Subject: Servo motor for feed axes

We supply drive packages to machine-tool builders, who fit them into their own feed axes. For these we need a permanent-magnet AC servo motor, frame 71, with a terminal box and built-in speed and rotor-position feedback. It turns a ball screw through a coupling or a toothed belt. We expect to take 5,000 a year.

It must hold 10 Nm continuously at standstill, give 2 kW at 2000 rpm, and reach 40 Nm for short accelerations. The feed must stay smooth at creeping speed. Our drive has a 600 V DC link and feeds block currents of up to 30 A to two phases at a time. It expects a three-phase speed voltage of about 40 V a phase at 2000 rpm, three logic signals (15 V supply) that mark six positions in each electrical turn, and a PTC thermistor loop.

The flange takes its spigot and bolt circle from IEC 60072 FF165: 130 j6, 3.5 mm high, and four holes on a 165 mm circle, here 11 mm. The shaft end is 24 k6 x 50 mm with an 8 x 7 mm key and an M8 end thread. Please stay within 350 mm long including the shaft, 160 mm wide and 220 mm high, and under 17 kg, so that one fitter can lift it. The power cable needs an M20 gland and the signal cable a 12-pin M23 connector. Both come from the flange's side.

A belt may pull 900 N at the middle of the shaft end; the bearings should last 10,000 hours at that load and full speed. Air reaches 40 °C, coolant splashes (IP64), and chips and oil mist would clog a fan. Our fitters must reach the feedback with the motor still on the machine.

This is a mid-priced product: sound, not luxurious. We assume you have a motor maker's usual machining, winding and assembly, with suppliers for castings, forgings, mouldings, sheet metal, electronics and finishing.

The designer's answer:

**What the feed axis asks**

The load cases are 10 Nm held at standstill, 40 Nm for short bursts, and 900 N of belt pull 25 mm in front of the flange. Frame 71 puts the axis 71 mm above the underside, so the body is 142 mm square.

**Torque from a 142 mm square**

1. *Six poles.* The stator yoke is 12 mm deep and carries about 1.1 T. Four poles at the same gap field would need about 18 mm, which takes half of the slot's depth.

2. *Samarium-cobalt magnets.* They give about 0.68 T in the gap. Ferrite would give about half, so 10 Nm would need twice the current and four times the copper heat.

3. *Stator.* The core is 130 mm outside, 80 mm in the bore and 80 mm long. It has 18 slots, one for each pole and phase, which suits block currents. Nine coils of 63 turns give 189 turns a phase. With two phases fed, 4 x 189 x 0.68 T x 0.08 m x 0.04 m = 1.64 Nm/A. So 10 Nm takes 6.1 A and 40 Nm takes 24.4 A. At 2000 rpm the windings induce 1.645 x 209 = 344 V, well under 600 V.

4. *Smooth creeping.* Each pole is four magnet tiles in a row along the core, and each row is turned 5° from the next. Four steps make 20°, one slot pitch, so the rows' pulls toward the teeth largely cancel. The tiles span 55.5°; less the 15° of total stagger, 40.5° remains common to all rows. Each phase conducts for 40°. Two rotor sheets, each used both ways round, set all four angles.

5. *Holding the tiles.* Stamped ribs locate them, and a glass-epoxy bandage under shrunk aluminium rings holds them if the glue softens. The running gap is 0.6 mm.

**Heat without a fan**

6. *Frame temperature.* I allow 7.3 A, a fifth more than needed. Two hot phases then lose 2 x 3.1 ohm x 7.3² = 330 W. At an estimated 4.5 W/K, much of it through the flange, the frame reaches 40 + 330 / 4.5 = 113 °C. This is still to be tested.

7. *Housing.* It is an aluminium 6063 extrusion, shrunk onto the core. A cast pot 151 mm deep with 1° of draft would have 2.6 mm of taper on each side to bore away. The shrink is 0.24 mm. Aluminium outgrows steel by 11.4 µm/m per kelvin, so the grip lasts 0.24 / (130 x 0.0000114) = 162 K above room temperature. In the widest H7 bore 0.05 mm is left at 120 °C, which holds about 700 Nm against 40 Nm, so no set screw is needed.

**Carrying the belt's pull**

8. *Bearings.* The shaft end is 24 mm, so a 25 mm bore is the smallest that passes over it. I take two 6205 bearings, 178 mm apart. The front one carries 900 x 225.5 / 178 = 1,140 N. With a rating of 14 kN, its life is (14,000 / 1,140)³ = 1,850 million turns, or about 15,000 hours at 2000 rpm. It is clamped and locates the rotor. The rear one floats against a wave washer.

9. *Shaft.* It is C45. Where the keyway leaves a 20 mm core, bending gives 23 MPa and 40 Nm gives 25 MPa in shear, about 50 MPa together. Doubled for the keyway's corners, that is 100 MPa, against about 250 MPa that C45 bears in alternating bending. At the circlip's groove, 40 mm from the belt, bending is 900 x 40 / 1,340 = 27 MPa and 40 Nm adds 15 MPa in shear. Tripled for its sharp corners, they make about 112 MPa together, which is low too.

10. *Frame joints.* Four M6 tie rods run through guides in the housing's corners, on the flange's own 165 mm circle. A 4 mm dowel clocks each shield. Alone, it would carry 40 Nm / 0.073 m = 550 N, or 44 MPa in shear.

**Telling the drive where the rotor is**

11. *Feedback on the motor's own shaft.* A separate unit would need bearings and a coupling of its own, which cost money and give a little between rotor and sensor. Instead a ring magnet on the shaft's tail turns inside a small wound core: 2 x 600 turns x 0.77 T x 0.0096 m x 0.022 m x 209 /s = 41 V.

12. *Position.* A second six-pole ring passes three Hall latches set 40° apart, which is 120 electrical degrees. A steel plate lies between them and the tachogenerator. Keys and flats line up both rings with the motor's poles, so one setting remains: the whole feedback stator turns in its seat and is then clamped.

**Cables and coolant**

13. *Terminal box on top.* Its lid stands 57 mm above the body. On the side it would make the motor 199 mm wide, against 160. The gland and the M23 receptacle face the flange.

14. *Wiring.* Three 1.5 mm² leads rise through an opening under the box to M4 studs. Three thermistors, one on each phase, run in series. The signal harness is tested complete, and its flat plug passes a 25 x 9 mm window in the rear shield.

15. *Seals.* The shaft seal's lip faces outward, so splash presses it onto its hardened sleeve. O-rings seal the shield joints, and flat gaskets the box, lid and cover.

**How each family is made**

- Front shield: gravity die cast A356, because the 10 mm flange is too thick for a pressure die. The neck behind it needs four slides. The screw lobes round the bearing are thick and fed through thin walls, so they need chills.
- Rear shield, end cover, box and lid: pressure die cast A380, with drafted walls, mostly 3 to 4.5 mm thick, and machined joint faces. At 5,000 a year the dies should pay, but that is still to be costed.
- Housing: extruded, sawn, bored and drilled.
- Core sheets: stamped from 0.5 mm M400-50A with bonding varnish.
- Shaft, bearing cap, end plates, rings, feedback carrier and hubs: turned.
- Liners, separators and gaskets: cut on steel-rule dies. Slot wedges: cut from U-shaped strip.
- Tie rods: drawn rod with rolled threads. Shield plate: stamped. Hall board: etched and soldered.
- Bought: bearings, seals, magnets, keys, fasteners, connectors, gland and terminal board.

**Order of assembly**

1. Stack, line, wind and wedge the stator; add separators, thermistors and sleeves; impregnate.
2. Shrink the housing on at 170 °C and press in the dowels.
3. Build the rotor core on the shaft, bond and bandage the tiles, shrink on the rings, magnetise and balance.
4. Add the bearing cap, bearings, circlip and seal sleeve. Fit the front shield with its seal, and draw up the cap.
5. Guide the rotor in from the front. Pass the harness through, fit the rear shield with its tie rods, and tighten the nuts at the front.
6. Slide the tachogenerator's ring onto the shaft, fit the feedback stator over it, and add the position ring. Time the stator against the induced voltage, and clamp it.
7. Fit the box, wire, test, close, paint and label.

For service, four screws free the end cover, and three notches let a screwdriver lift it. The dowel keeps the timing when the rear shield is refitted.

**Check against the brief**

- 10 Nm at standstill: 6.1 A by calculation; heating to be tested.
- 2 kW at 2000 rpm: 9.5 Nm x 209 /s = 1.99 kW, met to rounding; heating to be tested. The 10 Nm in the motor's name holds at standstill.
- 40 Nm within 30 A: 24.4 A by calculation; what saturation adds is to be tested.
- 600 V link: at full speed and 40 Nm, 344 V induced and 24.4 A x 6.2 ohm = 151 V make 495 V; what the windings' inductance adds is to be tested.
- Smooth creeping: to be tested.
- Speed voltage: 41 V by calculation, from an estimated 0.77 T; to be measured, and the turns corrected if it is off.
- Position signals: six states in each electrical turn, met by the latches' angles; the latches themselves are not drawn. I assume they switch as the voltages U-V, V-W and W-U pass zero; the customer must confirm this for the drive.
- Thermistor loop: met.
- Frame 71, flange, shaft end and cable entries: met, with a spigot 130 j6 x 3.5 mm, four 11 mm holes on 165 mm, a shaft end 24 k6 x 50 mm with 8 x 7 mm key and M8 thread, an M20 gland and a 12-pin M23.
- Size: met, 317 x 144 x 199 mm against 350 x 160 x 220 mm, over screw heads and rating plate.
- Mass under 17 kg: met, about 15.1 kg by adding up the groups. My own aim of 13.5 kg is missed.
- Bearing life: about 15,000 hours by fatigue, met; the grease's life near 113 °C is to be tested. Common grease loses half its life for every 15 K above about 70 °C and would probably fall short of 10,000 hours, so bearings with a high-temperature grease must be specified.
- IP64: to be tested.
- 40 °C air without a fan: to be tested. The plugs are rated for 125 °C, only 12 K above the estimate. If the test shows less than 330 / 85 = 3.9 W/K, plugs and sockets with a higher rating must replace them.
- Feedback reached in place: met.
- Mid price: not costed; parts, tools and labour must be added up before release.

One weak spot remains at the flange. The tie rods end 29.5 mm behind the bolt seats, so hexagon screws M10 x 20 go straight in, but under a 2 mm washer they leave only 8 mm of thread in the machine. Where that is too little, studs and nuts must serve.

design.py (build123d, millimetres) builds the pieces and their assembly, and ends with product, the parts list, where each made piece names the folder of its shop programs. Its other words: bodies: what moves as one, the first standing still; joins: how the copies of a body hold; joints: a tree, each at 0 in the pose drawn; flexible: thin and springy; cables: drawn only; order: each copy with the way it comes from, and how far; show: about six seconds of the product at work; stands: false if it is held, hung or bolted down; mounted: what a wall, door or bench holds; in_place: wound, tied or threaded where it sits; yearly: how many are made in a year; spec: the ratings, loads, sizes and flows of such a product; drives: what moves each axis. Part 1 of 3:

FILE: design.py
"""Six-pole permanent-magnet AC servo motor, frame 71, 10 Nm at 2000 rpm, with terminal box, tachogenerator and Hall sensors.

Pieces on the motor's axis have their own z along the shaft, toward the drive end, and their own y upward.
Names that end in _x are places along the shaft, from the flange face."""
from functools import cache
from math import atan, cos, degrees, radians, sin, sqrt, tan

from build123d import *


# Body
body_w, body_r = 142, 18
axis_z = body_w / 2
ear_x, housing_x, rear_x, cover_x = -47, -58, -209, -255
housing_l, rear_l = housing_x - rear_x, rear_x - cover_x
stock, front_stock = 0.5, 1  # left for machining on the pressure die castings, and on the gravity-cast front shield
lead_in, edge_break = 0.5, 0.5
play = 0.03  # comes off a spigot that slides into its bore
clear = {3: 3.4, 4: 4.5, 5: 5.5, 6: 6.6}  # clearance holes
tap_drill = {2.5: 2.05, 3: 2.5, 4: 3.3, 5: 4.2, 6: 5, 8: 6.8}
pitch = {2.5: 0.45, 3: 0.5, 4: 0.7, 5: 0.8, 6: 1, 8: 1.25}

# Flange and front shield
flange_w, flange_r, flange_t = 141, 8, 10
bolt_circle, bolt_hole = 165, 11  # IEC 60072 FF165
spigot_d, spigot_h = 130, 3.5  # IEC 60072 FF165, j6
bolt_seat_from, bolt_seat_h = 70.5, 5  # the flange's corners are milled flat behind, for M10 heads and washers to 24 across
neck_w, neck_r, neck_rib_w, neck_fillet, ear_round = 137, 2, 4, 1.5, 0.8
recess_d, recess_depth, web_t = 124.4, 16, 4
hub_d, hub_x, hub_bore = 48, -2.5, 32
hub_edge = 0.4  # what facing leaves of the hub's cast chamfer
rib_count, rib_t, rib_x = 12, 2.2, -3
boss_d, boss_x, boss_end_x = 72, -12, -32
cap_circle, cap_screw = 62, 5
spot_d, spot_x, cap_washer_t = 10, boss_x - 1, 1  # seats of the cap screws' sealing washers
register_d, register_l, register_wall, register_play = 136, 6, 4, 0.08  # H7/f7
oring_d, oring_cord, groove_d, groove_w, groove_at = 133, 1.5, 133.6, 2, 2

# Bearings and shaft seal
bearing_bore, bearing_d, bearing_w, inner_ring_d = 25, 52, 15, 33.6  # 6205
front_bearing_x, rear_bearing_x = -15, -193
seal_d, seal_w, seal_x = 40, 7, -4.5
sleeve_d, sleeve_l = 30, 12.5
clip_t, clip_groove_d, clip_groove_w = 1.2, 23.9, 1.3  # DIN 471, 25
cap_d, cap_t, cap_gap, cap_bore, cap_relief_d = 76, 8, 0.4, 33, 44  # the cap stays clear of the boss, so its nose clamps even the narrowest bearing
cap_pilot_d, cap_nose = bearing_d - 0.1, front_bearing_x - bearing_w - boss_end_x + cap_gap
wave_gap = 2

# Housing
bore_d, skin_t, channel_r, channel_from = 128, 4.5, 71.5, 38
opening_x, opening_l, opening_w, opening_r = -188.5, 23, 40, 6
rod_d, rod_tip_x, rod_in = 6, -39.5, 12
rod_l = rod_tip_x - rear_x + rod_in
rod_thread = 15  # under the nut; the other end goes into the rear shield up to its run-out, as a stud does
rod_at = bolt_circle / 2 / sqrt(2)
guide_d, guide_wall, guide_slit, rod_sink_d = 7, 2.2, 4, 8.4  # the housing guides each tie rod to its ear
dowel_at, dowel_d, dowel_l, dowel_in = (32, -65.8), 4, 12, 8  # ISO 2338: one clocks each shield to the housing
dowel_drill, dowel_drilled, dowel_reamed = 3.8, dowel_in + 1.5, dowel_in + 0.5  # in the housing
dowel_hole, dowel_hole_l, dowel_boss_h = 4.1, 5, 3.5  # in the shields
plate_x, plate_z, plate_l, plate_w, plate_t, plate_pitch = -103, 30, 70, 30, 0.5, 62  # rating plate
plate_stud_d, plate_hole_depth = 2, 6

# Stator
sheet_t, sheets = 0.5, 160
core_l, core_x = sheet_t * sheets, -76
core_mid_x, core_end_x = core_x - core_l / 2, core_x - core_l
slots, poles = 18, 6
# Aluminium outgrows steel by 11.4 um/m a kelvin: the core's shrink lasts to 180 C. At 120 C in the widest H7 bore 0.05 is left, which holds 700 Nm.
# A head is its inner radius and its length. Each has 90 mm2 or more for 47 mm2 of wire; the outermost tier lies flat over the slots.
stator = dict(d=130, shrink=0.24, bore=80, tooth=6.5, mouth=3, neck=41.3, floor=53, notch_w=4, notch_r=63, lining=0.3,
              bundle_in=45, heads=[(53.5, 12), (53.5, 12), (45, 6)], head_out=61, head_gap=3.5, tier_gap=0.3, link=1.2, length=core_l)
notch_angle, sheet_turn = 50, 40  # a sheet's notch lies over a tooth, and is turned to the top
liner_l, liner_from = core_l + 6, stator["neck"] + 0.05
wedge_t, wedge_bend, wedge_lap = 0.3, 0.4, 3.2
separator_in, separator_arc, separator_tongue, separator_from = 53, 60, 17, stator["bundle_in"] - 1
head_sleeve_l, head_sleeve_t, head_sleeve_from = 34, 0.3, 0.5
bead_d, bead_l, star_angle = 3.5, 10, 165
thermistor_angle = {"U": 128, "V": 82, "W": 45}

# Rotor
rotor_core_d, magnet_d, bandage_t, glue_gap = 70, 78, 0.4, 0.05
magnet_rows, magnet_arc, magnet_stagger = 4, 55.5, 5
magnet_l, row_sheets = core_l / magnet_rows, sheets // magnet_rows
row_angles = [magnet_stagger * (row - (magnet_rows - 1) / 2) for row in range(magnet_rows)]
pole_rib_w, pole_rib_h, pole_rib_r = 2.6, 1, 0.4  # stamped ribs between the poles locate the magnets
rotor_rod_circle, rotor_rod_l, window_circle, window_d = 56, 98, 50, 7
end_plate_t, end_rim_l, end_rim_d, end_rim_bore = 4, 6, 76.6, 69
ring_d, ring_lip, ring_lip_bore, ring_shrink = 79, 1, 73, 0.09
core_key_w, core_key_h, core_key_l, core_key_depth = 10, 8, 70, 5  # DIN 6885 A
core_keyway_w, core_keyway_t = core_key_w + 0.06, 3.3  # D10
core_turn = 270  # brings the keyway to the top, between two poles
press = 0.03

# Shaft
end_d, end_l = 24, 50  # DIN 748, k6
key_w, key_h, key_l, key_depth, key_x = 8, 7, 40, 4, 25  # DIN 6885 A
end_thread, end_thread_l, end_sink_d = 8, 19, 12  # DIN 332
shoulder_d, collar_d, collar_l, seat_d = 32, 42, 6, 35
collar_x = core_x + end_plate_t
seat_end_x = core_end_x - end_plate_t - 2
tail_d, tail_x, tail_end_x = 16, -216, -255.5
tail_thread, tail_thread_l, tail_sink_d = 6, 16, 8
tail_key_w, tail_key_l, tail_key_depth, tail_key_x = 5, 22, 3, -238  # DIN 6885 A

# Rear shield and cover
rear_taper, rear_wall, rear_floor, post_r = 0.8, 3.8, 4.5, 6.5
rear_bore, rear_boss_d, rear_boss_h = 30, 61, 18
rear_rod_thread_l, cover_thread_l = 14, 14
seat_x, seat_rim_x = -214.5, -216.5
clamp_circle, clamp_boss_d, clamp_boss_front = 97, 11, 4
grommet_at, grommet_l, grommet_w, grommet_r, grommet_draft = 55.5, 25, 9, 3, 5  # the harness's plug passes this window
blank_x, blank_thread, blank_head_d, blank_head_h, blank_thread_l, blank_seal_t = -221, 12, 18, 1.6, 5, 0.5  # slotted plug on the far side
blank_sink_d, blank_seat_y, blank_pad_y, blank_pad_w, blank_pad_l = 19, 68.6, 63.8, 18, 16.5
gasket_t, gasket_fitted = 1, 0.8
cover_w, cover_r = body_w - 2 * rear_taper, body_r - rear_taper
cover_h, cover_t, cover_pad, cover_pad_at, cover_dish_d = 11, 3, 3, 47, 116
notch_z, notch_w, notch_l, notch_depth = -23.5, 7, 7, 4
notch_lug, shield_lug = 3.8, 3.2

# Tachogenerator and position sensor
tacho_sheets, tacho_x = 24, -222
tacho_l = sheet_t * tacho_sheets
# The core's shrink lasts to 185 C, and a key clocks it. Its lining is a fused epoxy coat.
tacho = dict(d=72, shrink=0.14, bore=44, tooth=3.6, mouth=1.6, neck=23.2, floor=31, notch_w=3, notch_r=34.5, lining=0.25,
             bundle_in=24, heads=3 * [(31.5, 1.8)], head_out=34.2, head_gap=0.8, tier_gap=0.2, link=0.5, length=tacho_l)
tacho_coat_d, tacho_key_w = 68.8, tacho["notch_w"]  # DIN 6885 A
carrier_keyway_w, carrier_keyway_to = tacho_key_w + 0.04, tacho["notch_r"] + tacho_key_w + 0.2  # D10
carrier_flange_d, carrier_flange_t, carrier_d, carrier_bore, carrier_end_x = 89, 3, 85, 70, -242
carrier_l = seat_x - carrier_end_x
carrier_swell = 0.07  # the shrunk-in core widens the flange, which is turned so much smaller and still turns in its seat for timing
board_circle, board_screw_angle, board_thread_l = 78.5, 30, 8
tacho_lead_angle, tacho_lead_x, tacho_lead_hole = 0, -237.7, 5
tacho_magnet_d, tacho_hub_d, tacho_magnet_l, neck_d = 43, 36, 0.8 * tacho_l, 24
tacho_magnet_x = tacho_x - (tacho_l - tacho_magnet_l) / 2
tacho_hub_end_x = tail_key_x
tacho_lip_d, tacho_lip_t = 39, 2
hub_keyway_to = tail_d / 2 + 2.3
magnet_flat = 1  # each ring magnet has a flat in its bore, between two poles and over the key, so its poles line up with the motor's
shield_t, spacer_h, board_t, board_bore = 1, 3, 1.6, 27
board_x = carrier_end_x - shield_t - spacer_h
hall_circle, hall_angles = 38, (210, 250, 290)  # 120 electrical degrees apart, each 30 from a slot of motor and tachogenerator
socket_at, socket_h, socket_depth, socket_wall, plug_l = 35.3, 6.4, 9.4, 0.8, 13  # Molex DuraClik
plug_nose = 1 - socket_depth / 2
plug_end = plug_nose + plug_l
latch_w, latch_t, latch_at, barb_h = 4, 0.6, 3.6, 0.4
disc_d, disc_t, disc_end_x = 46, 3, -256
sensor_magnet_d, sensor_magnet_bore, sensor_magnet_t, sensor_pilot_l = 44, 32, 2.5, 2

# Terminal box
box_x, box_l, box_w, box_r, box_h, box_lean = -164, 107, 104, 5, 44, 4.8
box_wall, box_floor, box_edge = 3.5, 3.5, 2.5
base_gasket_t, base_gasket_fitted, base_gasket_l = 1.5, 1.2, 88  # it ends short of the rear shield
box_z = body_w + base_gasket_fitted
lid_z = box_z + box_h + gasket_fitted
lid_h, lid_t, lid_screw_x, lid_screw_y, lid_sink_d, lid_sink, lid_post_r = 11, 3, 46.5, 45, 9.4, 5, 5.5
lid_thread_l, box_post_r = 12, 4
foot_x, foot_y, foot_d, foot_thread_l, foot_spot_d, foot_spot = 33, 32, 13, 8.6, 11, 0.3
pad_w, port_y, port_z = 84, 21, 23.3
adapter_thread, gland_thread, fine_pitch = 32, 20, 1.5
adapter_d, adapter_head, adapter_collar_d, adapter_collar, adapter_ring = 40, 3.5, 26, 4, 1.5
receptacle_hole, receptacle_pitch, receptacle_flange_t, receptacle_screw = 20, 19.8, 2.5, 2.5  # M23 flange receptacle
receptacle_thread_l, receptacle_wall, receptacle_pad_w, receptacle_pad_top = 4, 7, 27, 38
receptacle_gasket_t, receptacle_gasket_fitted = 0.5, 0.4
block_x, block_screw_y, block_boss_h, stud_pitch, block_h = 5, 29, 7, 16, 10
thermistor_boss, socket_ear, socket_ear_t, boss_thread_l = (-18, 32), 9.5, 2, 7.2
bond_at, earth_at, earth_boss_h, earth_thread_l = (27, -12), (-18, -32), 9, 9.4  # the bonding lead and the supply's earth have a screw each
lug_t, lug_l, washer_t = 0.8, {4: 12, 5: 14}, 0.8  # DIN 46234
lock_washer_d, lock_washer_t = {4: 8, 5: 10, 6: 11}, {4: 0.5, 5: 0.6, 6: 0.7}  # DIN 6797 A

# Labels
film_t = 0.2
triangle_x, triangle_z, triangle_side = -143.5, 4.5, 30
dot_x, dot_y, dot_d = -25, 14.5, 22


def polar(r, angle):
    return r * cos(radians(angle)), r * sin(radians(angle))


def corners(x, y):
    return [(x, y), (-x, y), (-x, -y), (x, -y)]


def half_section(points):
    """The outline (radius, z) of a round feature; a third number rounds that corner."""
    with BuildSketch(Plane.XZ) as sketch:
        Polygon(*[p[:2] for p in points], align=None)
        for r, z, radius in [p for p in points if len(p) == 3]:
            fillet(sketch.vertices().sort_by_distance((r, z, 0))[0], radius)
    return sketch.sketch


def ring_section(bore, d, z0, z1, edge=0):
    """The outline of a plain ring, its edges broken by edge."""
    a, b = bore / 2, d / 2
    if not edge:
        return half_section([(a, z0), (b, z0), (b, z1), (a, z1)])
    return half_section([(a + edge, z0), (b - edge, z0), (b, z0 + edge), (b, z1 - edge), (b - edge, z1), (a + edge, z1), (a, z1 - edge), (a, z0 + edge)])


def tapped_section(d, thread_l, drill_l):
    """A blind tapped hole from z = 0 down, with the drill's point."""
    r = tap_drill[d] / 2
    return half_section([(0, 0), (d / 2, 0), (d / 2, -thread_l), (r, -thread_l), (r, -drill_l), (0, -drill_l - r * tan(radians(20)))])


def drilled_for(d, thread_l):
    """How deep the drill goes for a blind thread."""
    return round(thread_l + 1.6 * pitch[d], 1)


@cache
def tapped_hole(d, thread_l):
    with BuildPart() as hole:
        revolve(tapped_section(d, thread_l, drilled_for(d, thread_l)), Axis.Z)
    return hole.part


def sunk_hole(d, depth, sink_d):
    """A drilled hole from z = 0 down, with its countersink and the drill's point."""
    with BuildPart() as hole:
        revolve(half_section([(0, 0), (sink_d / 2, 0), (d / 2, (d - sink_d) / 2), (d / 2, -depth), (0, -depth - d / 2 * tan(radians(20)))]), Axis.Z)
    return hole.part


def room_outline(half_l, half_w, post_x, post_y, post_radius, z=0, lugs=0):
    """The inside of a box with a screw post in each corner; eight lugs back the cover's pry notches, whichever way round it goes on."""
    with BuildSketch(Plane.XY.offset(z)) as sketch:
        Rectangle(2 * half_l, 2 * half_w)
        with Locations(*corners(post_x - post_radius + 20, post_y - post_radius + 20)):
            RectangleRounded(40, 40, post_radius, mode=Mode.SUBTRACT)
        fillet([v for v in sketch.vertices() if abs(abs(v.X) - half_l) < 0.01 or abs(abs(v.Y) - half_w) < 0.01], 2.5)
        if lugs:
            with Locations(*corners(half_l + 4, notch_z), *corners(notch_z, half_w + 4)):
                Circle(4 + lugs, mode=Mode.SUBTRACT)
            fillet([v for v in sketch.vertices() if abs(max(abs(v.X), abs(v.Y)) - half_l) < 0.01 and min(abs(v.X), abs(v.Y)) < 10 - notch_z], 4)
    return sketch.sketch


def rear_room(z, post=post_r, lugs=notch_lug):
    return room_outline(cover_w / 2 - rear_wall, cover_w / 2 - rear_wall, rod_at, rod_at, post, z, lugs)


def lid_room(z):
    return room_outline(box_l / 2 - box_wall, box_w / 2 - box_wall, lid_screw_x, lid_screw_y, lid_post_r, z)


def cored_room(outline, depth, draft, radius):
    """The room that a core leaves: drafted from its outline, with a rounded floor."""
    with BuildPart() as room:
        extrude(outline, amount=depth, taper=draft)
        fillet(room.edges().group_by(Axis.Z)[-1 if depth > 0 else 0], radius)
    return room.part


def rib_outline(r, top_t, top_z, root_z):
    """The drafted section of a radial rib that starts at radius r."""
    root_t = top_t + 2 * abs(top_z - root_z) * tan(radians(3))
    with BuildSketch(Plane.YZ.offset(r)) as sketch:
        Polygon((-top_t / 2, top_z), (top_t / 2, top_z), (root_t / 2, root_z), (-root_t / 2, root_z), align=None)
    return sketch.sketch


def radial_rib(r0, r1, top_t, top_z, root_z):
    with BuildPart() as rib:
        extrude(rib_outline(r0, top_t, top_z, root_z), amount=r1 - r0, dir=(1, 0, 0))
    return rib.part


def register_cut(face_z, way):
    """What the lathe takes from a shield's joint face and register, which points along way."""
    r, z = (register_d - register_play) / 2, lambda depth: face_z + way * depth
    return half_section([(110, z(0)), (r, z(0)), (r, z(groove_at)), (groove_d / 2, z(groove_at)), (groove_d / 2, z(groove_at + groove_w)), (r, z(groove_at + groove_w)),
                         (r, z(register_l - lead_in)), (r - lead_in, z(register_l)), (r - register_wall - 1, z(register_l)), (r - register_wall - 1, z(register_l + 2)), (110, z(register_l + 2))])


# ---------------------------------------------------------------- frame

@cache
def front_casting():
    rear, tip, web = housing_x - front_stock, housing_x - register_l - front_stock, -recess_depth - web_t
    inner, seat, end = register_d / 2 - register_wall, bearing_d / 2, boss_end_x - front_stock
    with BuildPart() as shield:
        with BuildSketch(Plane.XY.offset(front_stock)):
            RectangleRounded(flange_w, flange_w, flange_r)
        extrude(amount=-front_stock - flange_t - 2)
        with BuildSketch(Plane.XY.offset(rear)):
            RectangleRounded(body_w, body_w, body_r)
        extrude(amount=ear_x + 1 - rear)
        # the faces on both sides of the neck are drafted for the slides; the nut seats stay flat
        revolve(half_section([(0, -flange_t - 1.7), (60, -flange_t - 1.3), (100, -flange_t - 0.1), (100, ear_x), (76.5, ear_x, 20), (60, ear_x + 0.5), (0, ear_x + 1)]), Axis.Z, mode=Mode.SUBTRACT)
        ear_sides = [face for face in shield.faces() if face.center().Z < ear_x and abs(face.normal_at().Z) < 0.01]
        fillet([e for face in ear_sides for e in face.edges() if min(v.Z for v in e.vertices()) > ear_x - 0.1], ear_round)
        with BuildSketch(Plane.XY.offset(-flange_t + 1)) as neck:
            RegularPolygon(neck_w / 2, 8, major_radius=False, rotation=22.5)
            fillet(neck.vertices(), neck_r)
        extrude(amount=ear_x + flange_t - 2)
        neck_sides = [face for face in shield.faces() if ear_x + 5 < face.center().Z < -flange_t - 5]
        fillet([e for face in neck_sides for e in face.edges() if abs(e.position_at(0).Z - e.position_at(1).Z) < 1], neck_fillet)
        with BuildPart(mode=Mode.PRIVATE) as neck_rib:
            with BuildSketch(Plane.XZ):
                Polygon((inner + 2, -flange_t + 1), (flange_w / 2, -flange_t + 1), (flange_w / 2, -flange_t - 1.5), (body_w / 2, ear_x), (body_w / 2, ear_x - 1), (inner + 2, ear_x - 1), align=None)
            extrude(amount=neck_rib_w / 2, both=True)
        with PolarLocations(0, 4):
            add(neck_rib.part)
        # spigot and register
        revolve(half_section([(0, 0), (spigot_d / 2 + front_stock + 0.2, 0), (spigot_d / 2 + front_stock, spigot_h + front_stock), (0, spigot_h + front_stock)]), Axis.Z)
        revolve(half_section([(0, housing_x), (register_d / 2 + front_stock + 0.3, housing_x), (register_d / 2 + front_stock, tip), (0, tip)]), Axis.Z)
        # recess round the hub
        revolve(half_section([(0, 5), (recess_d / 2 + 0.08, 5), (recess_d / 2 - 1, -recess_depth, 2.5), (boss_d / 2 + 3, -recess_depth, 2), (boss_d / 2, boss_x, 1),
                              (hub_d / 2 + 0.5, boss_x, 1.5), (hub_d / 2, hub_x - hub_edge), (hub_d / 2 - hub_edge - front_stock, hub_x + front_stock), (0, hub_x + front_stock)]),
                Axis.Z, mode=Mode.SUBTRACT)
        with PolarLocations(0, rib_count, 180 / rib_count):
            add(radial_rib(hub_d / 2 - 1, recess_d / 2 + 0.5, rib_t, rib_x, -recess_depth - 1))
        # room for the coil heads, bearing boss with four screw lobes, stiffening ribs
        revolve(half_section([(0, tip - 1), (inner + 0.2, tip - 1), (inner - 1, web, 3), (seat + 5.5, web, 2), (seat + 4.8, end), (0, end)]), Axis.Z, mode=Mode.SUBTRACT)
        with Locations((0, 0, end)), PolarLocations(cap_circle / 2, 4):
            Cone(5.5, 6.2, web + 1 - end, align=(Align.CENTER, Align.CENTER, Align.MIN))
        with PolarLocations(0, 4):
            add(radial_rib(cap_circle / 2 + 4, inner + 1, 2.5, web - 8, web + 1))
        revolve(half_section([(0, end - 1), (seat - 1, end - 1), (seat - 1.7, front_bearing_x - front_stock, 1.5), (seal_d / 2 - 1, front_bearing_x - front_stock), (seal_d / 2 - 1.6, seal_x - front_stock, 1.5),
                              (hub_bore / 2 - 1, seal_x - front_stock), (hub_bore / 2 - 1.3, 0), (0, 0)]), Axis.Z, mode=Mode.SUBTRACT)
    return shield.part


def make_front_shield():
    spigot, seat = spigot_d / 2, bearing_d / 2
    with BuildPart() as shield:
        add(front_casting())
        # flange face and spigot
        revolve(half_section([(110, 0), (spigot, 0), (spigot, spigot_h - lead_in), (spigot - lead_in, spigot_h), (spigot - 5, spigot_h), (spigot - 5, 6), (110, 6)]), Axis.Z, mode=Mode.SUBTRACT)
        revolve(register_cut(housing_x, -1), Axis.Z, mode=Mode.SUBTRACT)
        # bearing seat, seal seat and hub face
        revolve(half_section([(0, boss_end_x - 2), (cap_d / 2 + 1, boss_end_x - 2), (cap_d / 2 + 1, boss_end_x), (seat + lead_in, boss_end_x), (seat, boss_end_x + lead_in), (seat, front_bearing_x),
                              (seal_d / 2 + lead_in, front_bearing_x), (seal_d / 2, front_bearing_x + lead_in), (seal_d / 2, seal_x), (hub_bore / 2, seal_x), (hub_bore / 2, hub_x),
                              (hub_d / 2 + 1, hub_x), (hub_d / 2 + 1, 0), (0, 0)]), Axis.Z, mode=Mode.SUBTRACT)
        # broken edges of the flange face and the joint face
        for z in (0, housing_x):
            chamfer(shield.faces().filter_by(Plane.XY).filter_by_position(Axis.Z, z - 0.01, z + 0.01)[0].outer_wire().edges(), edge_break)
        # mounting holes, and the flat seats of their bolts
        with Locations(*corners(rod_at, rod_at)):
            add(sunk_hole(bolt_hole, flange_t + 2, bolt_hole + 2 * edge_break), mode=Mode.SUBTRACT)
        with Locations((0, 0, -flange_t)), PolarLocations(bolt_seat_from, 4, 45):
            Box(40, flange_w, bolt_seat_h, align=(Align.MIN, Align.CENTER, Align.MAX), mode=Mode.SUBTRACT)
        # the seats' rims and holes are deburred from behind
        bolt_seats = shield.faces().filter_by(Plane.XY).filter_by_position(Axis.Z, -flange_t - 0.01, -flange_t + 0.01)
        chamfer([edge for edge in bolt_seats.edges() if edge.position_at(0.5).length > bolt_seat_from + 3], edge_break)
        # holes for the tie rods and the dowel
        with Locations(*[Pos(x, y, housing_x) * Rot(180, 0, 0) for x, y in corners(rod_at, rod_at)]):
            add(sunk_hole(clear[rod_d], ear_x - housing_x + 1, rod_sink_d), mode=Mode.SUBTRACT)
        with Locations(Pos(*dowel_at, housing_x) * Rot(180, 0, 0)):
            add(sunk_hole(dowel_hole, dowel_hole_l, dowel_hole + 2 * lead_in), mode=Mode.SUBTRACT)
        with BuildSketch(Plane.XY.offset(boss_x + 1)):
            with PolarLocations(cap_circle / 2, 4):
                Circle(clear[cap_screw] / 2)
        extrude(amount=boss_end_x, mode=Mode.SUBTRACT)
        with BuildSketch(Plane.XY.offset(spot_x)):
            with PolarLocations(cap_circle / 2, 4):
                Circle(spot_d / 2)
        extrude(amount=2, mode=Mode.SUBTRACT)
    return shield.part


def housing_profile():
    """The extruded section: a round bore, and in each corner a channel with an open guide for a tie rod."""
    with BuildSketch() as channels:
        RectangleRounded(body_w - 2 * skin_t, body_w - 2 * skin_t, body_r - skin_t)
        Circle(channel_r, mode=Mode.SUBTRACT)
        Rectangle(body_w, 2 * channel_from, mode=Mode.SUBTRACT)
        Rectangle(2 * channel_from, body_w, mode=Mode.SUBTRACT)
        fillet([v for v in channels.vertices() if abs(min(abs(v.X), abs(v.Y)) - channel_from) < 0.01], 2)
        with PolarLocations(bolt_circle / 2, 4, 45):
            Circle(guide_d / 2 + guide_wall, mode=Mode.SUBTRACT)
            Rectangle(10, guide_d + 2 * guide_wall, align=(Align.MIN, Align.CENTER), mode=Mode.SUBTRACT)
            Circle(guide_d / 2)
            Rectangle(guide_d, guide_slit, align=(Align.MAX, Align.CENTER))
        fillet([v for v in channels.vertices() if abs(abs(abs(v.X) - abs(v.Y)) / sqrt(2) - guide_slit / 2) < 0.01], 0.6)
        fillet([v for v in channels.vertices() if abs(abs(abs(v.X) - abs(v.Y)) / sqrt(2) - guide_d / 2 - guide_wall) < 0.01 and Vector(v).length > bolt_circle / 2 + 1], 1)
    with BuildSketch() as profile:
        RectangleRounded(body_w, body_w, body_r)
        Circle(bore_d / 2, mode=Mode.SUBTRACT)
        add(channels.sketch, mode=Mode.SUBTRACT)
    return profile.sketch


box_feet = [(box_x + x, y) for x, y in corners(foot_x, foot_y)]
plate_studs = [plate_x + way * plate_pitch / 2 for way in (1, -1)]


def dowel_seat():
    """A reamed blind hole from z = 0 down."""
    r, drill = dowel_d / 2, dowel_drill / 2
    with BuildPart() as hole:
        revolve(half_section([(0, 0), (r + lead_in, 0), (r, -lead_in), (r, -dowel_reamed), (drill, -dowel_reamed), (drill, -dowel_drilled), (0, -dowel_drilled - drill * tan(radians(20)))]), Axis.Z)
    return hole.part


def make_housing():
    register, seat, depth = register_d / 2, stator["d"] / 2, register_l + 0.5
    with BuildPart() as housing:
        extrude(housing_profile(), amount=-housing_l)
        chamfer([edge for face in housing.faces().filter_by(Plane.XY) for edge in face.outer_wire().edges()], edge_break)
        # registers, and the stator's seat with its shoulder
        revolve(half_section([(0, 0), (register + lead_in, 0), (register, -lead_in), (register, -depth), (seat + lead_in, -depth), (seat, -depth - lead_in), (seat, core_end_x - housing_x),
                              (0, core_end_x - housing_x)]), Axis.Z, mode=Mode.SUBTRACT)
        revolve(half_section([(0, -housing_l), (register + lead_in, -housing_l), (register, lead_in - housing_l), (register, depth - housing_l), (0, depth - housing_l)]), Axis.Z, mode=Mode.SUBTRACT)
        # dowel holes, and lead-ins of the rods' guides
        with Locations(Pos(*dowel_at, 0), Pos(*dowel_at, -housing_l) * Rot(180, 0, 0)):
            add(dowel_seat(), mode=Mode.SUBTRACT)
        with Locations((0, 0, -housing_l)), Locations(*corners(rod_at, rod_at)):
            Cone(rod_sink_d / 2, 0, rod_sink_d / 2, align=(Align.CENTER, Align.CENTER, Align.MIN), mode=Mode.SUBTRACT)
        # lead opening, and threads for the box
        top = Plane((0, body_w / 2, -housing_x), x_dir=(0, 0, 1), z_dir=(0, 1, 0))
        with BuildSketch(top):
            with Locations((opening_x, 0)):
                RectangleRounded(opening_l, opening_w, opening_r)
        extrude(amount=-20, mode=Mode.SUBTRACT)
        with Locations(top), Locations(*box_feet):
            add(tapped_hole(5, foot_thread_l), mode=Mode.SUBTRACT)
        with BuildSketch(Plane.YZ.offset(body_w / 2)):
            with Locations(*[(plate_z, x - housing_x) for x in plate_studs]):
                Circle(plate_stud_d / 2)
        extrude(amount=-plate_hole_depth, mode=Mode.SUBTRACT)
    return housing.part


clamp_angles = (30, 150, 270)


def grommet_outline(z, grown=0):
    with BuildSketch(Plane.XY.offset(z)) as sketch:
        RectangleRounded(grommet_l + 2 * grown, grommet_w + 2 * grown, grommet_r + grown)
    return sketch.sketch


def grommet_window():
    with BuildPart() as window:
        extrude(grommet_outline(-rear_floor), amount=rear_floor, taper=-grommet_draft)
    return window.part


@cache
def rear_casting():
    inner, seat, back = register_d / 2 - register_wall, bearing_d / 2, -rear_l - stock
    pocket, rim = rear_bearing_x - bearing_w - wave_gap - rear_x, seat_rim_x - rear_x - stock
    with BuildPart() as shield:
        with BuildSketch(Plane.XY.offset(stock)):
            RectangleRounded(body_w, body_w, body_r)
        extrude(amount=back - stock, taper=degrees(atan(rear_taper / (stock - back))))
        add(cored_room(rear_room(back, post_r - 1.2, shield_lug), -rear_floor - back, 1.4, 0.8), mode=Mode.SUBTRACT)
        # register, bearing boss and ribs
        revolve(half_section([(0, 0), (register_d / 2 + stock + 0.3, 0), (register_d / 2 + stock, register_l + stock), (inner - 1, register_l + stock), (inner - 1, rear_boss_h + stock),
                              (0, rear_boss_h + stock)]), Axis.Z)
        revolve(half_section([(rear_boss_d / 2, rear_boss_h + 1), (rear_boss_d / 2 + 0.6, 0, 1.5), (inner - 0.5, 0, 1.5), (inner + 0.1, register_l + 1), (inner, rear_boss_h + 1)]), Axis.Z, mode=Mode.SUBTRACT)
        with PolarLocations(0, 6):
            add(radial_rib(seat + 2, inner + 1, 2.5, register_l - 1, -1))
        revolve(half_section([(0, rear_boss_h + 1), (seat - 0.25, rear_boss_h + 1), (seat - 1, pocket + stock, 0.8), (rear_bore / 2 + 0.4, pocket + stock), (rear_bore / 2, -rear_floor), (0, -rear_floor)]),
                Axis.Z, mode=Mode.SUBTRACT)
        # seat of the feedback unit, and bosses for its clamps
        flange = carrier_flange_d / 2
        revolve(half_section([(flange - 7, -rear_floor + 1), (flange - 7, -rear_floor), (flange - 5.3, -rear_floor, 0.8), (flange - 5, seat_x - rear_x - stock), (flange - 0.7, seat_x - rear_x - stock), (flange - 0.5, rim), (flange + 3, rim),
                              (flange + 3.3, -rear_floor, 1), (flange + 5, -rear_floor), (flange + 5, -rear_floor + 1)]), Axis.Z)
        with Locations((0, 0, rim)), PolarLocations(clamp_circle / 2, 3, clamp_angles[0]):
            Cone(clamp_boss_d / 2 - 1, clamp_boss_d / 2 - 0.7, -rear_floor + 1 - rim, align=(Align.CENTER, Align.CENTER, Align.MIN))
        with Locations((0, 0, -1)), PolarLocations(clamp_circle / 2, 3, clamp_angles[0]):
            Cone(clamp_boss_d / 2 - 0.7, clamp_boss_d / 2 - 1, clamp_boss_front + 1, align=(Align.CENTER, Align.CENTER, Align.MIN))
        with Locations((0, 0, rim)), PolarLocations(clamp_circle / 2, 3, clamp_angles[0]):
            Cone(1.55, 1.25, 8, align=(Align.CENTER, Align.CENTER, Align.MIN), mode=Mode.SUBTRACT)
        with Locations((0, grommet_at)):
            add(grommet_window(), mode=Mode.SUBTRACT)
        # boss behind the dowel's hole, and pad for the slotted plug's thread
        with Locations((*dowel_at, -rear_floor + 1)):
            Cone(3.7, 4.1, dowel_boss_h + 1, align=(Align.CENTER, Align.CENTER, Align.MAX))
        with BuildSketch(Plane.XY.offset(-rear_floor + 1)):
            with Locations((blank_pad_y - 0.4, 0)):
                RectangleRounded(6, blank_pad_w, 1.5, align=(Align.MIN, Align.CENTER))
        extrude(amount=-blank_pad_l - 1, taper=2.5)
        # the posts are cored from both ends
        with BuildPart(mode=Mode.PRIVATE) as pins:
            revolve(half_section([(0, stock), (2.45, stock), (1.8, -rear_l / 2), (2.45, back), (0, back)]), Axis.Z)
        with Locations(*corners(rod_at, rod_at)):
            add(pins.part, mode=Mode.SUBTRACT)
    return shield.part


def make_rear_shield():
    seat, flange = bearing_d / 2, carrier_flange_d / 2
    pocket, rim = rear_bearing_x - bearing_w - wave_gap - rear_x, seat_rim_x - rear_x
    with BuildPart() as shield:
        add(rear_casting())
        revolve(register_cut(0, 1), Axis.Z, mode=Mode.SUBTRACT)
        # seat of the floating bearing
        revolve(half_section([(0, rear_boss_h + 2), (seat + 7, rear_boss_h + 2), (seat + 7, rear_boss_h), (seat + lead_in, rear_boss_h), (seat, rear_boss_h - lead_in), (seat, pocket), (0, pocket)]),
                Axis.Z, mode=Mode.SUBTRACT)
        # seat of the feedback unit, and the cover's face
        revolve(half_section([(0, seat_x - rear_x), (flange, seat_x - rear_x), (flange, rim + lead_in), (flange + lead_in, rim), (flange + 10, rim), (flange + 10, rim - 2), (0, rim - 2)]), Axis.Z, mode=Mode.SUBTRACT)
        with Locations((0, 0, -rear_l - 1)):
            Box(body_w, body_w, 2, mode=Mode.SUBTRACT)
        with BuildPart(mode=Mode.PRIVATE) as threads:
            revolve(half_section([(0, 0), (rod_d / 2, 0), (rod_d / 2, -rear_rod_thread_l), (tap_drill[rod_d] / 2, -rear_rod_thread_l), (tap_drill[rod_d] / 2, cover_thread_l - rear_l),
                                  (rod_d / 2, cover_thread_l - rear_l), (rod_d / 2, -rear_l), (0, -rear_l)]), Axis.Z)
        with Locations(*corners(rod_at, rod_at)):
            add(threads.part, mode=Mode.SUBTRACT)
        with PolarLocations(clamp_circle / 2, 3, clamp_angles[0]):
            Cylinder(2, 20, mode=Mode.SUBTRACT)
        with Locations(dowel_at):
            add(sunk_hole(dowel_hole, dowel_hole_l, dowel_hole + 2 * lead_in), mode=Mode.SUBTRACT)
        # seat and thread of the slotted plug
        with Locations(Plane.YZ.offset(blank_seat_y)), Locations((0, blank_x - rear_x)):
            Cylinder(blank_sink_d / 2, 5, align=(Align.CENTER, Align.CENTER, Align.MIN), mode=Mode.SUBTRACT)
            Cylinder(blank_thread / 2, 16, mode=Mode.SUBTRACT)
    return shield.part


pry_notches = [Pos(cover_w / 2, notch_z), Pos(-cover_w / 2, notch_z) * Rot(0, 0, 180), Pos(-notch_z, cover_w / 2) * Rot(0, 0, 90)]


@cache
def cover_casting():
    with BuildPart() as cover:
        with BuildSketch(Plane.XY.offset(stock)):
            RectangleRounded(cover_w, cover_w, cover_r)
        extrude(amount=-cover_h - stock, taper=1.5)
        # lowered corners for the screw heads
        with BuildSketch(Plane.XY.offset(cover_pad - cover_h)):
            with Locations(*corners(cover_pad_at + 20, cover_pad_at + 20)):
                RectangleRounded(40, 40, 8)
        extrude(amount=-cover_pad, taper=-6, mode=Mode.SUBTRACT)
        # inside
        add(cored_room(rear_room(stock), cover_t + cover_pad - cover_h - stock, 4.5, 0.8), mode=Mode.SUBTRACT)
        revolve(half_section([(0, 0), (cover_dish_d / 2 + 5, cover_t + cover_pad - cover_h + 2), (cover_dish_d / 2, cover_t - cover_h, 3), (0, cover_t - cover_h)]), Axis.Z, mode=Mode.SUBTRACT)
        # pry notches
        with BuildSketch(Plane.XY.offset(stock)):
            with Locations(*pry_notches):
                RectangleRounded(2 * notch_depth, notch_w + 0.5, 1.2)
        extrude(amount=-notch_l - stock, taper=3.5, mode=Mode.SUBTRACT)
        with Locations((0, 0, cover_pad - cover_h)), Locations(*corners(rod_at, rod_at)):
            Cone(clear[6] / 2, clear[6] / 2 + 0.5, cover_h - cover_pad + stock, align=(Align.CENTER, Align.CENTER, Align.MIN), mode=Mode.SUBTRACT)
    return cover.part


def make_end_cover():
    with BuildPart() as cover:
        add(cover_casting())
        split(bisect_by=Plane.XY, keep=Keep.BOTTOM)
    return cover.part


def make_cover_gasket():
    with BuildPart() as gasket:
        with BuildSketch():
            RectangleRounded(cover_w - 0.4, cover_w - 0.4, cover_r)
            add(rear_room(0), mode=Mode.SUBTRACT)
            with Locations(*corners(rod_at, rod_at)):
                Circle(clear[6] / 2, mode=Mode.SUBTRACT)
        extrude(amount=gasket_t)
    return gasket.part


def make_tie_rod():
    r = rod_d / 2
    with BuildPart() as rod:
        revolve(half_section([(0, 0), (r - lead_in, 0), (r, -lead_in), (r, lead_in - rod_l), (r - lead_in, -rod_l), (0, -rod_l)]), Axis.Z)
    return rod.part


def make_bearing_cap():
    pilot, nose = cap_pilot_d / 2, cap_nose
    with BuildPart() as cap:
        revolve(half_section([(cap_bore / 2, -cap_t), (cap_d / 2 - lead_in, -cap_t), (cap_d / 2, lead_in - cap_t), (cap_d / 2, 0), (pilot, 0), (pilot, nose - lead_in), (pilot - lead_in, nose),
                              (cap_relief_d / 2, nose), (cap_relief_d / 2, -1), (cap_bore / 2, -1)]), Axis.Z)
        with PolarLocations(cap_circle / 2, 4):
            Cylinder(cap_screw / 2, 2 * cap_t, mode=Mode.SUBTRACT)
    return cap.part


# ---------------------------------------------------------------- stator and tachogenerator stator

slot_flare = radians(180 / slots)


def slot_half_width(core, r, inset=0):
    """Half the width of a slot between parallel-sided teeth."""
    return r * tan(slot_flare) - (core["tooth"] / 2 + inset) / cos(slot_flare)


def slot_floor_r(core):
    """The radius of the round floor that runs into both teeth."""
    return (core["floor"] * sin(slot_flare) - core["tooth"] / 2) / (1 + sin(slot_flare))


def slot_filling(core, inset, start):
    """What lies in a slot on the x axis from radius start outward, inset from its walls."""
    r = slot_floor_r(core) - inset
    x, y, near = core["floor"] - inset - r * (1 + sin(slot_flare)), r * cos(slot_flare), slot_half_width(core, start, inset)
    with BuildSketch() as sketch:
        with BuildLine():
            Polyline((x, y), (start, near), (start, -near), (x, -y))
            ThreePointArc((x, -y), (core["floor"] - inset, 0), (x, y))
        make_face()
    return sketch.sketch


def slot_outline(core, inset=0):
    """A slot with its mouth."""
    with BuildSketch() as slot:
        add(slot_filling(core, inset, core["neck"] + inset))
        Rectangle(core["neck"] + inset, core["mouth"] - 2 * inset, align=(Align.MIN, Align.CENTER))
        Circle(core["bore"] / 2 - 1, mode=Mode.SUBTRACT)
    return slot.sketch


def slotted_sheet(core):
    with BuildSketch() as sheet:
        Circle((core["d"] + core["shrink"]) / 2)
        Circle(core["bore"] / 2, mode=Mode.SUBTRACT)
        with PolarLocations(0, slots):
            add(slot_outline(core), mode=Mode.SUBTRACT)
        with PolarLocations(core["notch_r"], 1, notch_angle):
            Rectangle(core["notch_w"], core["notch_w"], align=(Align.MIN, Align.CENTER), mode=Mode.SUBTRACT)
    return sheet.sketch


def make_stator_lamination():
    """The notch lines up the stack, and clocks it to the lead opening in the shrinking fixture."""
    with BuildPart() as lamination:
        extrude(slotted_sheet(stator), amount=sheet_t)
    return lamination.part


def make_tacho_lamination():
    with BuildPart() as lamination:
        extrude(slotted_sheet(tacho), amount=sheet_t)
    return lamination.part


def make_tacho_coat():
    """It covers the slots, their mouths and both ends of the stack; bore and rim stay bare."""
    with BuildPart() as coat:
        with BuildSketch():
            Circle(tacho_coat_d / 2)
            Circle(tacho["bore"] / 2, mode=Mode.SUBTRACT)
            with PolarLocations(0, slots):
                add(slot_outline(tacho, tacho["lining"]), mode=Mode.SUBTRACT)
        extrude(amount=tacho_l / 2 + tacho["lining"], both=True)
        extrude(slotted_sheet(tacho), amount=tacho_l / 2, both=True, mode=Mode.SUBTRACT)
    return coat.part


def make_slot_liner():
    """Its legs reach the tooth tips."""
    with BuildPart() as liner:
        with BuildSketch():
            add(slot_filling(stator, 0, liner_from))
            add(slot_filling(stator, stator["lining"], liner_from - 1), mode=Mode.SUBTRACT)
        extrude(amount=liner_l / 2, both=True)
    return liner.part


def wedge_side(inset):
    """What the slot wedge encloses with its outer face, or with a face inset from it."""
    with BuildSketch() as sketch:
        add(slot_filling(stator, stator["lining"] + inset, stator["neck"] + inset))
        fillet(sketch.vertices().group_by(Axis.X)[0], wedge_bend + wedge_t - inset)
    return sketch.sketch


def wedge_profile():
    """A U that lies on the tooth tips, its legs lapping the liner's."""
    with BuildSketch() as profile:
        add(wedge_side(0))
        add(wedge_side(wedge_t), mode=Mode.SUBTRACT)
        Rectangle(2 * (stator["neck"] + wedge_lap), 20, mode=Mode.INTERSECT)
    return profile.sketch


def make_slot_wedge():
    with BuildPart() as wedge:
        extrude(wedge_profile(), amount=liner_l / 2, both=True)
    return wedge.part


def stator_bar():
    """The room for wire inside liner and wedge."""
    with BuildSketch() as sketch:
        add(wedge_side(wedge_t))
        add(slot_filling(stator, stator["lining"], stator["neck"] + wedge_lap + 0.1))
    return sketch.sketch


def tacho_bar():
    return slot_filling(tacho, tacho["lining"], tacho["neck"] + tacho["lining"])


coil_span, bundle_arc = 360 / poles, 14
phase_angle = {"U": 80, "V": 40, "W": 0}  # the slot in which a phase's first coil starts: U, V, W follow clockwise, seen from the drive end (IEC 60034-8)
rear_tier = {"U": 0, "V": 1, "W": 2}  # the front tiers run the other way, so all coils come off one former


def tier_span(core, tier):
    """How far a tier of coil heads starts and ends from the middle of the core."""
    near = core["length"] / 2 + core["head_gap"] + sum(length + core["tier_gap"] for _, length in core["heads"][:tier])
    return near, near + core["heads"][tier][1]


def tier_r(core, tier):
    return (core["heads"][tier][0] + core["head_out"]) / 2


def sector(r0, r1, start, end):
    with BuildSketch() as sketch:
        with BuildLine():
            CenterArc((0, 0), r0, start, end - start)
            CenterArc((0, 0), r1, start, end - start)
            Line(polar(r0, start), polar(r1, start))
            Line(polar(r0, end), polar(r1, end))
        make_face()
    return sketch.sketch


def coil_ends(core, outer):
    """The two bundles that leave the slots."""
    with BuildSketch() as sketch:
        for angle in (0, coil_span):
            add(sector(core["bundle_in"], outer, angle - bundle_arc / 2, angle + bundle_arc / 2))
    return sketch.sketch


def coil_head(core, tier):
    with BuildSketch() as head:
        add(sector(core["heads"][tier][0], core["head_out"], -bundle_arc / 2, coil_span + bundle_arc / 2))
        add(coil_ends(core, tier_r(core, tier)))
        fillet([v for v in head.vertices() if Vector(v).length > core["head_out"] - 0.01], (core["head_out"] - core["heads"][0][0]) * 0.6)
    return head.sketch


def phase_winding(core, bar, phase):
    """Three full-pitch coils in series, each drawn as the bundle that its turns fill, with its tape."""
    cuff, middle = tier_span(core, 0)[0], tier_r(core, rear_tier[phase])
    with BuildPart() as coil:
        with BuildSketch():
            with PolarLocations(0, 2, 0, coil_span, endpoint=True):
                add(bar)
        extrude(amount=cuff, both=True)
        for way, tier in ((1, 2 - rear_tier[phase]), (-1, rear_tier[phase])):
            near, far = tier_span(core, tier)
            with BuildSketch(Plane.XY.offset(way * cuff)):
                add(coil_ends(core, core["floor"] - core["lining"] + 0.1))
            extrude(amount=way * (far - cuff))
            with BuildSketch(Plane.XY.offset(way * near)):
                add(coil_head(core, tier))
            extrude(amount=way * (far - near))
    with BuildPart() as winding:
        with PolarLocations(0, poles // 2):
            add(coil.part)
        with BuildSketch(Plane.XY.offset(-sum(tier_span(core, rear_tier[phase])) / 2)):
            for start in (3 * coil_span, 5 * coil_span):
                add(sector(middle - core["link"] / 2, middle + core["link"] / 2, start, start + coil_span))
        extrude(amount=core["link"] / 2, both=True)
    return winding.part


def make_phase_separator():
    """It lies where the heads of two phases cross, its tongue over the end of the inner one's bundle."""
    with BuildPart() as separator:
        with BuildSketch():
            add(sector(separator_in, stator["head_out"], -separator_arc / 2, separator_arc / 2))
            with Locations((separator_from, 0)):
                Rectangle(12, separator_tongue, align=(Align.MIN, Align.CENTER))
        extrude(amount=stator["tier_gap"])
    return separator.part


def make_tacho_carrier():
    flange, wall, seat, shoulder = (carrier_flange_d - play - carrier_swell) / 2, carrier_d / 2, tacho["d"] / 2, tacho_x - seat_x
    with BuildPart() as carrier:
        revolve(half_section([(carrier_bore / 2, 0), (flange - lead_in, 0), (flange, -lead_in), (flange, -carrier_flange_t), (wall, -carrier_flange_t), (wall, -carrier_l), (seat + lead_in, -carrier_l),
                              (seat, lead_in - carrier_l), (seat, shoulder), (carrier_bore / 2, shoulder)]), Axis.Z)
        with Locations((0, 0, -carrier_l)), PolarLocations(board_circle / 2, 3, board_screw_angle), Locations(Rot(180, 0, 0)):
            add(tapped_hole(3, board_thread_l), mode=Mode.SUBTRACT)
        with BuildSketch(Plane.YZ):
            with Locations((0, tacho_lead_x - seat_x)):
                Circle(tacho_lead_hole / 2)
        extrude(amount=carrier_d, mode=Mode.SUBTRACT)
        with BuildSketch():
            Rectangle(carrier_keyway_w, carrier_keyway_to, align=(Align.CENTER, Align.MIN))
        extrude(amount=-carrier_l, mode=Mode.SUBTRACT)
    return carrier.part


def feedback_disc():
    with BuildSketch() as sketch:
        Circle(carrier_d / 2)
        Circle(board_bore / 2, mode=Mode.SUBTRACT)
        with PolarLocations(board_circle / 2, 3, board_screw_angle):
            Circle(3.2 / 2, mode=Mode.SUBTRACT)
    return sketch.sketch


def make_shield_plate():
    with BuildPart() as plate:
        extrude(feedback_disc(), amount=shield_t)
    return plate.part


def make_hall_board():
    with BuildPart() as board:
        extrude(feedback_disc(), amount=board_t)
    return board.part


# ---------------------------------------------------------------- rotor

def shaft_steps():
    """Diameter and rear end of each step, from the drive end."""
    return [(end_d, 0), (bearing_bore + 0.01, front_bearing_x - bearing_w), (shoulder_d, collar_x + collar_l), (collar_d, collar_x), (seat_d + press, seat_end_x),
            (shoulder_d, rear_bearing_x), (bearing_bore + 0.01, tail_x), (tail_d - 0.02, tail_end_x)]


def shaft_outline():
    """The turned outline from end to end, with a lead-in at each step."""
    steps = shaft_steps()
    points = [(end_d / 2 - 1.2, end_l), (end_d / 2, end_l - 1.2)]
    for (d, x), (next_d, _) in zip(steps, steps[1:]):
        edge = min(lead_in, abs(next_d - d) / 2 - 0.35)
        if next_d > d:
            points += [(d / 2, x), (next_d / 2 - edge, x), (next_d / 2, x - edge)]
        else:
            points += [(d / 2, x + edge), (d / 2 - edge, x), (next_d / 2, x)]
    return points + [(steps[-1][0] / 2, tail_end_x + lead_in), (steps[-1][0] / 2 - lead_in, tail_end_x)]


def centre_sink(d):
    return half_section([(0, 0), (d / 2, 0), (0, -d / 2 / tan(radians(30)))])


def make_shaft():
    with BuildPart() as shaft:
        revolve(half_section([(0, end_l), *shaft_outline(), (0, tail_end_x)]), Axis.Z)
        revolve(ring_section(clip_groove_d, 30, front_bearing_x, front_bearing_x + clip_groove_w), Axis.Z, mode=Mode.SUBTRACT)
        for place, d, thread_l, sink_d in ((Pos(0, 0, end_l), end_thread, end_thread_l, end_sink_d), (Pos(0, 0, tail_end_x) * Rot(180, 0, 0), tail_thread, tail_thread_l, tail_sink_d)):
            with Locations(place):
                add(tapped_hole(d, thread_l), mode=Mode.SUBTRACT)
            revolve(place * centre_sink(sink_d), Axis.Z, mode=Mode.SUBTRACT)
        for floor, x, length, width in ((end_d / 2 - key_depth, key_x, key_l, key_w), (seat_d / 2 - core_key_depth, core_mid_x, core_key_l, core_key_w),
                                        (tail_d / 2 - tail_key_depth, tail_key_x, tail_key_l, tail_key_w)):
            with BuildSketch(Plane((0, floor, x), x_dir=(0, 0, 1), z_dir=(0, 1, 0))):
                SlotOverall(length, width)
            extrude(amount=key_h, mode=Mode.SUBTRACT)
    return shaft.part


rotor_rod_angles = (0, 120, 240)

def rotor_sheet(stagger):
    """Its ribs stand so many degrees off the keyway; turned over, it serves the row that is staggered the other way."""
    with BuildPart() as lamination:
        with BuildSketch():
            Circle(rotor_core_d / 2)
            with PolarLocations(rotor_core_d / 2, poles, stagger):
                RectangleRounded(2 * pole_rib_h, pole_rib_w, pole_rib_r)
            Circle(seat_d / 2, mode=Mode.SUBTRACT)
            Rectangle(seat_d / 2 + core_keyway_t, core_keyway_w, align=(Align.MAX, Align.CENTER), mode=Mode.SUBTRACT)
            with PolarLocations(rotor_rod_circle / 2, 3):
                Circle(clear[4] / 2, mode=Mode.SUBTRACT)
            with PolarLocations(window_circle / 2, poles, 30):
                Circle(window_d / 2, mode=Mode.SUBTRACT)
        extrude(amount=sheet_t)
    return lamination.part


def make_rotor_lamination():
    return rotor_sheet(row_angles[2])


def make_end_row_lamination():
    return rotor_sheet(row_angles[3])


def make_end_plate():
    bore, rim, top = seat_d / 2, end_rim_d / 2, end_plate_t + end_rim_l
    with BuildPart() as plate:
        revolve(half_section([(bore, 0), (magnet_d / 2, 0), (magnet_d / 2, 1), (rim, end_plate_t - 1), (rim, top), (end_rim_bore / 2, top), (end_rim_bore / 2, end_plate_t),
                              (bore + lead_in, end_plate_t), (bore, end_plate_t - lead_in)]), Axis.Z)
        with PolarLocations(rotor_rod_circle / 2, 3):
            Cylinder(clear[4] / 2, 2 * end_plate_t, mode=Mode.SUBTRACT)
    return plate.part


ring_bore = end_rim_d + 2 * bandage_t - ring_shrink


def make_securing_ring():
    with BuildPart() as ring:
        revolve(half_section([(ring_bore / 2 + 0.3, -end_rim_l), (ring_d / 2, -end_rim_l), (ring_d / 2, ring_lip), (ring_lip_bore / 2, ring_lip), (ring_lip_bore / 2, 0), (ring_bore / 2, 0),
                              (ring_bore / 2, 0.3 - end_rim_l)]), Axis.Z)
    return ring.part


def make_magnet():
    with BuildPart() as magnet:
        extrude(sector(rotor_core_d / 2 + glue_gap, magnet_d / 2, -magnet_arc / 2, magnet_arc / 2), amount=magnet_l / 2 - glue_gap, both=True)
    return magnet.part


def make_bandage():
    half = [(magnet_d / 2, core_l / 2 + 1), (end_rim_d / 2, core_l / 2 + end_plate_t - 1), (end_rim_d / 2, core_l / 2 + end_plate_t + end_rim_l - 1)]
    inside = [(r, -z) for r, z in half[::-1]] + half
    with BuildPart() as bandage:
        revolve(half_section(inside + [(r + bandage_t, z) for r, z in inside[::-1]]), Axis.Z)
    return bandage.part


def hub_keyway():
    with BuildSketch() as sketch:
        Rectangle(hub_keyway_to, tail_key_w, align=(Align.MIN, Align.CENTER))
    return sketch.sketch


def make_tacho_hub():
    bore, seat, length, lip = tail_d / 2, tacho_hub_d / 2 - glue_gap, tail_x - tacho_hub_end_x, tacho_magnet_x - tail_x
    end = lip - tacho_magnet_l - 1
    with BuildPart() as hub:
        revolve(half_section([(bore + lead_in, 0), (neck_d / 2, 0), (neck_d / 2, lip + tacho_lip_t), (tacho_lip_d / 2, lip + tacho_lip_t), (tacho_lip_d / 2, lip), (seat, lip), (seat, end + lead_in),
                              (seat - lead_in, end), (neck_d / 2, end), (neck_d / 2, -length), (bore, -length), (bore, -lead_in)]), Axis.Z)
        extrude(hub_keyway(), amount=-length, mode=Mode.SUBTRACT)
        with Locations((seat - magnet_flat, 0, lip)):
            Box(5, tacho_hub_d, length, align=(Align.MIN, Align.CENTER, Align.MAX), mode=Mode.SUBTRACT)
    return hub.part


def make_sensor_disc():
    bore, length, pilot = tail_d / 2, tacho_hub_end_x - disc_end_x, sensor_magnet_bore / 2 - glue_gap
    face, top = disc_t - length, disc_t + sensor_pilot_l - length
    with BuildPart() as disc:
        revolve(half_section([(bore + lead_in, 0), (neck_d / 2, 0), (neck_d / 2, top), (pilot - lead_in, top), (pilot, top - lead_in), (pilot, face),
                              (disc_d / 2, face), (disc_d / 2, -length), (bore, -length), (bore, -lead_in)]), Axis.Z)
        extrude(hub_keyway(), amount=-length, mode=Mode.SUBTRACT)
        with Locations((pilot - magnet_flat, 0, face)):
            Box(5, sensor_magnet_bore, length, align=(Align.MIN, Align.CENTER, Align.MIN), mode=Mode.SUBTRACT)
    return disc.part


def ring_magnet(bore, d, height):
    with BuildPart() as magnet:
        with BuildSketch() as hole:
            Circle(bore / 2)
            with Locations((bore / 2 - magnet_flat, 0)):
                Rectangle(bore, bore, align=(Align.MIN, Align.CENTER), mode=Mode.SUBTRACT)
        Cylinder(d / 2, height, align=(Align.CENTER, Align.CENTER, Align.MIN))
        extrude(hole.sketch, amount=height, mode=Mode.SUBTRACT)
    return magnet.part


# ---------------------------------------------------------------- terminal box

box_bosses, earth_bosses = [(block_x, block_screw_y), (block_x, -block_screw_y), thermistor_boss], [bond_at, earth_at]
box_opening_x = opening_x - box_x
boss_top, earth_top, foot_top = box_floor + block_boss_h, box_floor + earth_boss_h, box_floor - foot_spot
lid_screws = corners(lid_screw_x, lid_screw_y)
receptacle_screws = [(port_y + y, port_z + z) for y, z in corners(receptacle_pitch / 2, receptacle_pitch / 2)]


@cache
def box_casting():
    top = box_h + stock
    with BuildPart() as box:
        with BuildSketch(Plane.XY.offset(top)):
            RectangleRounded(box_l, box_w, box_r)
        with BuildSketch():
            RectangleRounded(box_l - 2 * box_lean, box_w - 2 * box_lean, box_r)
        loft(ruled=True)
        fillet(box.edges().group_by(Axis.Z)[0], box_edge)
        # upright pad for the gland and the receptacle
        with BuildSketch(Plane.XY.offset(top)):
            with Locations((box_l / 2 + 0.85 - 7, 0)):
                RectangleRounded(14, pad_w, 2)
        extrude(amount=-top, taper=0.8)
        # inside
        with BuildPart(mode=Mode.SUBTRACT) as room:
            with BuildSketch(Plane.XY.offset(top)):
                Rectangle(box_l - 2 * box_wall, box_w - 2 * box_wall)
            extrude(amount=box_floor - top, taper=5.5)
            fillet(room.edges().group_by(Axis.Z)[0], 1)
            with BuildSketch(Plane.XY.offset(top)):
                with Locations(*corners(lid_screw_x - box_post_r + 10, lid_screw_y - box_post_r + 10)):
                    RectangleRounded(20, 20, box_post_r)
            extrude(amount=-top, taper=-1.3, mode=Mode.SUBTRACT)
            # a thicker wall keeps the receptacle's screw holes blind
            with BuildSketch(Plane.XY.offset(receptacle_pad_top)):
                with Locations((box_l / 2, port_y)):
                    RectangleRounded(2 * receptacle_wall, receptacle_pad_w, 1.5)
            extrude(amount=-receptacle_pad_top, taper=-1.8, mode=Mode.SUBTRACT)
        # the feet stand on the housing, and so set the gasket's squeeze
        with Locations(*corners(foot_x, foot_y)):
            Cone(foot_d / 2 - 0.2, foot_d / 2, base_gasket_fitted, align=(Align.CENTER, Align.CENTER, Align.MAX))
        with Locations((0, 0, box_floor - 1)), Locations(*box_bosses):
            Cone(4.6, 4.1, block_boss_h + 1, align=(Align.CENTER, Align.CENTER, Align.MIN))
        with Locations((0, 0, box_floor - 1)), Locations(*earth_bosses):
            Cone(5.1, 4.5, earth_boss_h + stock + 1, align=(Align.CENTER, Align.CENTER, Align.MIN))
        with Locations((0, 0, top)), Locations(*lid_screws):
            Cone(1.3, 1.6, lid_thread_l - 3, align=(Align.CENTER, Align.CENTER, Align.MAX), mode=Mode.SUBTRACT)
        with BuildSketch():
            with Locations((box_opening_x, 0)):
                RectangleRounded(opening_l, opening_w, opening_r)
        extrude(amount=box_floor, taper=-5, mode=Mode.SUBTRACT)
        with Locations((0, 0, box_floor)), Locations(*corners(foot_x, foot_y)):
            Cone(clear[5] / 2, clear[5] / 2 + 0.35, box_floor + base_gasket_fitted, align=(Align.CENTER, Align.CENTER, Align.MAX), mode=Mode.SUBTRACT)
    return box.part


def make_terminal_box():
    with BuildPart() as box:
        add(box_casting())
        split(bisect_by=Plane.XY.offset(box_h), keep=Keep.BOTTOM)
        split(bisect_by=Plane.YZ.offset(box_l / 2), keep=Keep.BOTTOM)
        with BuildSketch(Plane.YZ.offset(box_l / 2)):
            with Locations((-port_y, port_z)):
                Circle(adapter_thread / 2)
            with Locations((port_y, port_z)):
                Circle(receptacle_hole / 2)
        extrude(amount=-10, mode=Mode.SUBTRACT)
        with Locations(Plane.YZ.offset(box_l / 2)), Locations(*receptacle_screws):
            add(tapped_hole(receptacle_screw, receptacle_thread_l), mode=Mode.SUBTRACT)
        with Locations((0, 0, box_h)), Locations(*lid_screws):
            add(tapped_hole(4, lid_thread_l), mode=Mode.SUBTRACT)
        with Locations((0, 0, boss_top)), Locations(*box_bosses):
            add(tapped_hole(4, boss_thread_l), mode=Mode.SUBTRACT)
        # the earth's seats are spot-faced and masked, so toothed washers lie on bare metal
        with Locations(*[(*at, earth_top) for at in earth_bosses], *[(*at, foot_top) for at in corners(foot_x, foot_y)]):
            Cylinder(foot_spot_d / 2, 2, align=(Align.CENTER, Align.CENTER, Align.MIN), mode=Mode.SUBTRACT)
        with Locations((0, 0, earth_top)), Locations(*earth_bosses):
            add(tapped_hole(4, earth_thread_l), mode=Mode.SUBTRACT)
    return box.part


@cache
def lid_casting():
    with BuildPart() as lid:
        with BuildSketch(Plane.XY.offset(-stock)):
            RectangleRounded(box_l - 0.4, box_w - 0.4, box_r)
        extrude(amount=lid_h + stock, taper=1.5)
        fillet(lid.edges().group_by(Axis.Z)[-1], 1)
        add(cored_room(lid_room(-stock), lid_h - lid_t + stock, 3.5, 1), mode=Mode.SUBTRACT)
        with BuildPart(mode=Mode.PRIVATE) as screw_hole:
            revolve(half_section([(0, -stock), (clear[4] / 2 + 0.45, -stock), (clear[4] / 2, lid_h - lid_sink), (lid_sink_d / 2 - 0.4, lid_h - lid_sink), (lid_sink_d / 2, lid_h), (0, lid_h)]), Axis.Z)
        with Locations(*lid_screws):
            add(screw_hole.part, mode=Mode.SUBTRACT)
    return lid.part


def make_lid():
    with BuildPart() as lid:
        add(lid_casting())
        split(bisect_by=Plane.XY, keep=Keep.TOP)
    return lid.part


def make_lid_gasket():
    with BuildPart() as gasket:
        with BuildSketch():
            RectangleRounded(box_l - 0.4, box_w - 0.4, box_r)
            add(lid_room(0), mode=Mode.SUBTRACT)
            with Locations(*lid_screws):
                Circle(clear[4] / 2, mode=Mode.SUBTRACT)
        extrude(amount=gasket_t)
    return gasket.part


def make_base_gasket():
    with BuildPart() as gasket:
        with BuildSketch():
            RectangleRounded(base_gasket_l, box_w - 2 * (box_lean + box_edge), 3)
            window = foot_d + 0.4
            RectangleRounded(2 * foot_x + window, 2 * foot_y + window, window / 2, mode=Mode.SUBTRACT)
        extrude(amount=base_gasket_t)
    return gasket.part


def make_rating_plate():
    with BuildPart() as plate:
        with BuildSketch():
            RectangleRounded(plate_l, plate_w, 2)
            with GridLocations(plate_pitch, 0, 2, 1):
                Circle(1.2, mode=Mode.SUBTRACT)
        extrude(amount=plate_t)
    return plate.part


def make_warning_label():
    with BuildPart() as label:
        with BuildSketch() as sketch:
            RegularPolygon(triangle_side / sqrt(3), 3, rotation=90)
            fillet(sketch.vertices(), 0.8)
        extrude(amount=film_t)
    return label.part


def make_red_dot():
    with BuildPart() as dot:
        with BuildSketch():
            Circle(dot_d / 2)
        extrude(amount=film_t)
    return dot.part
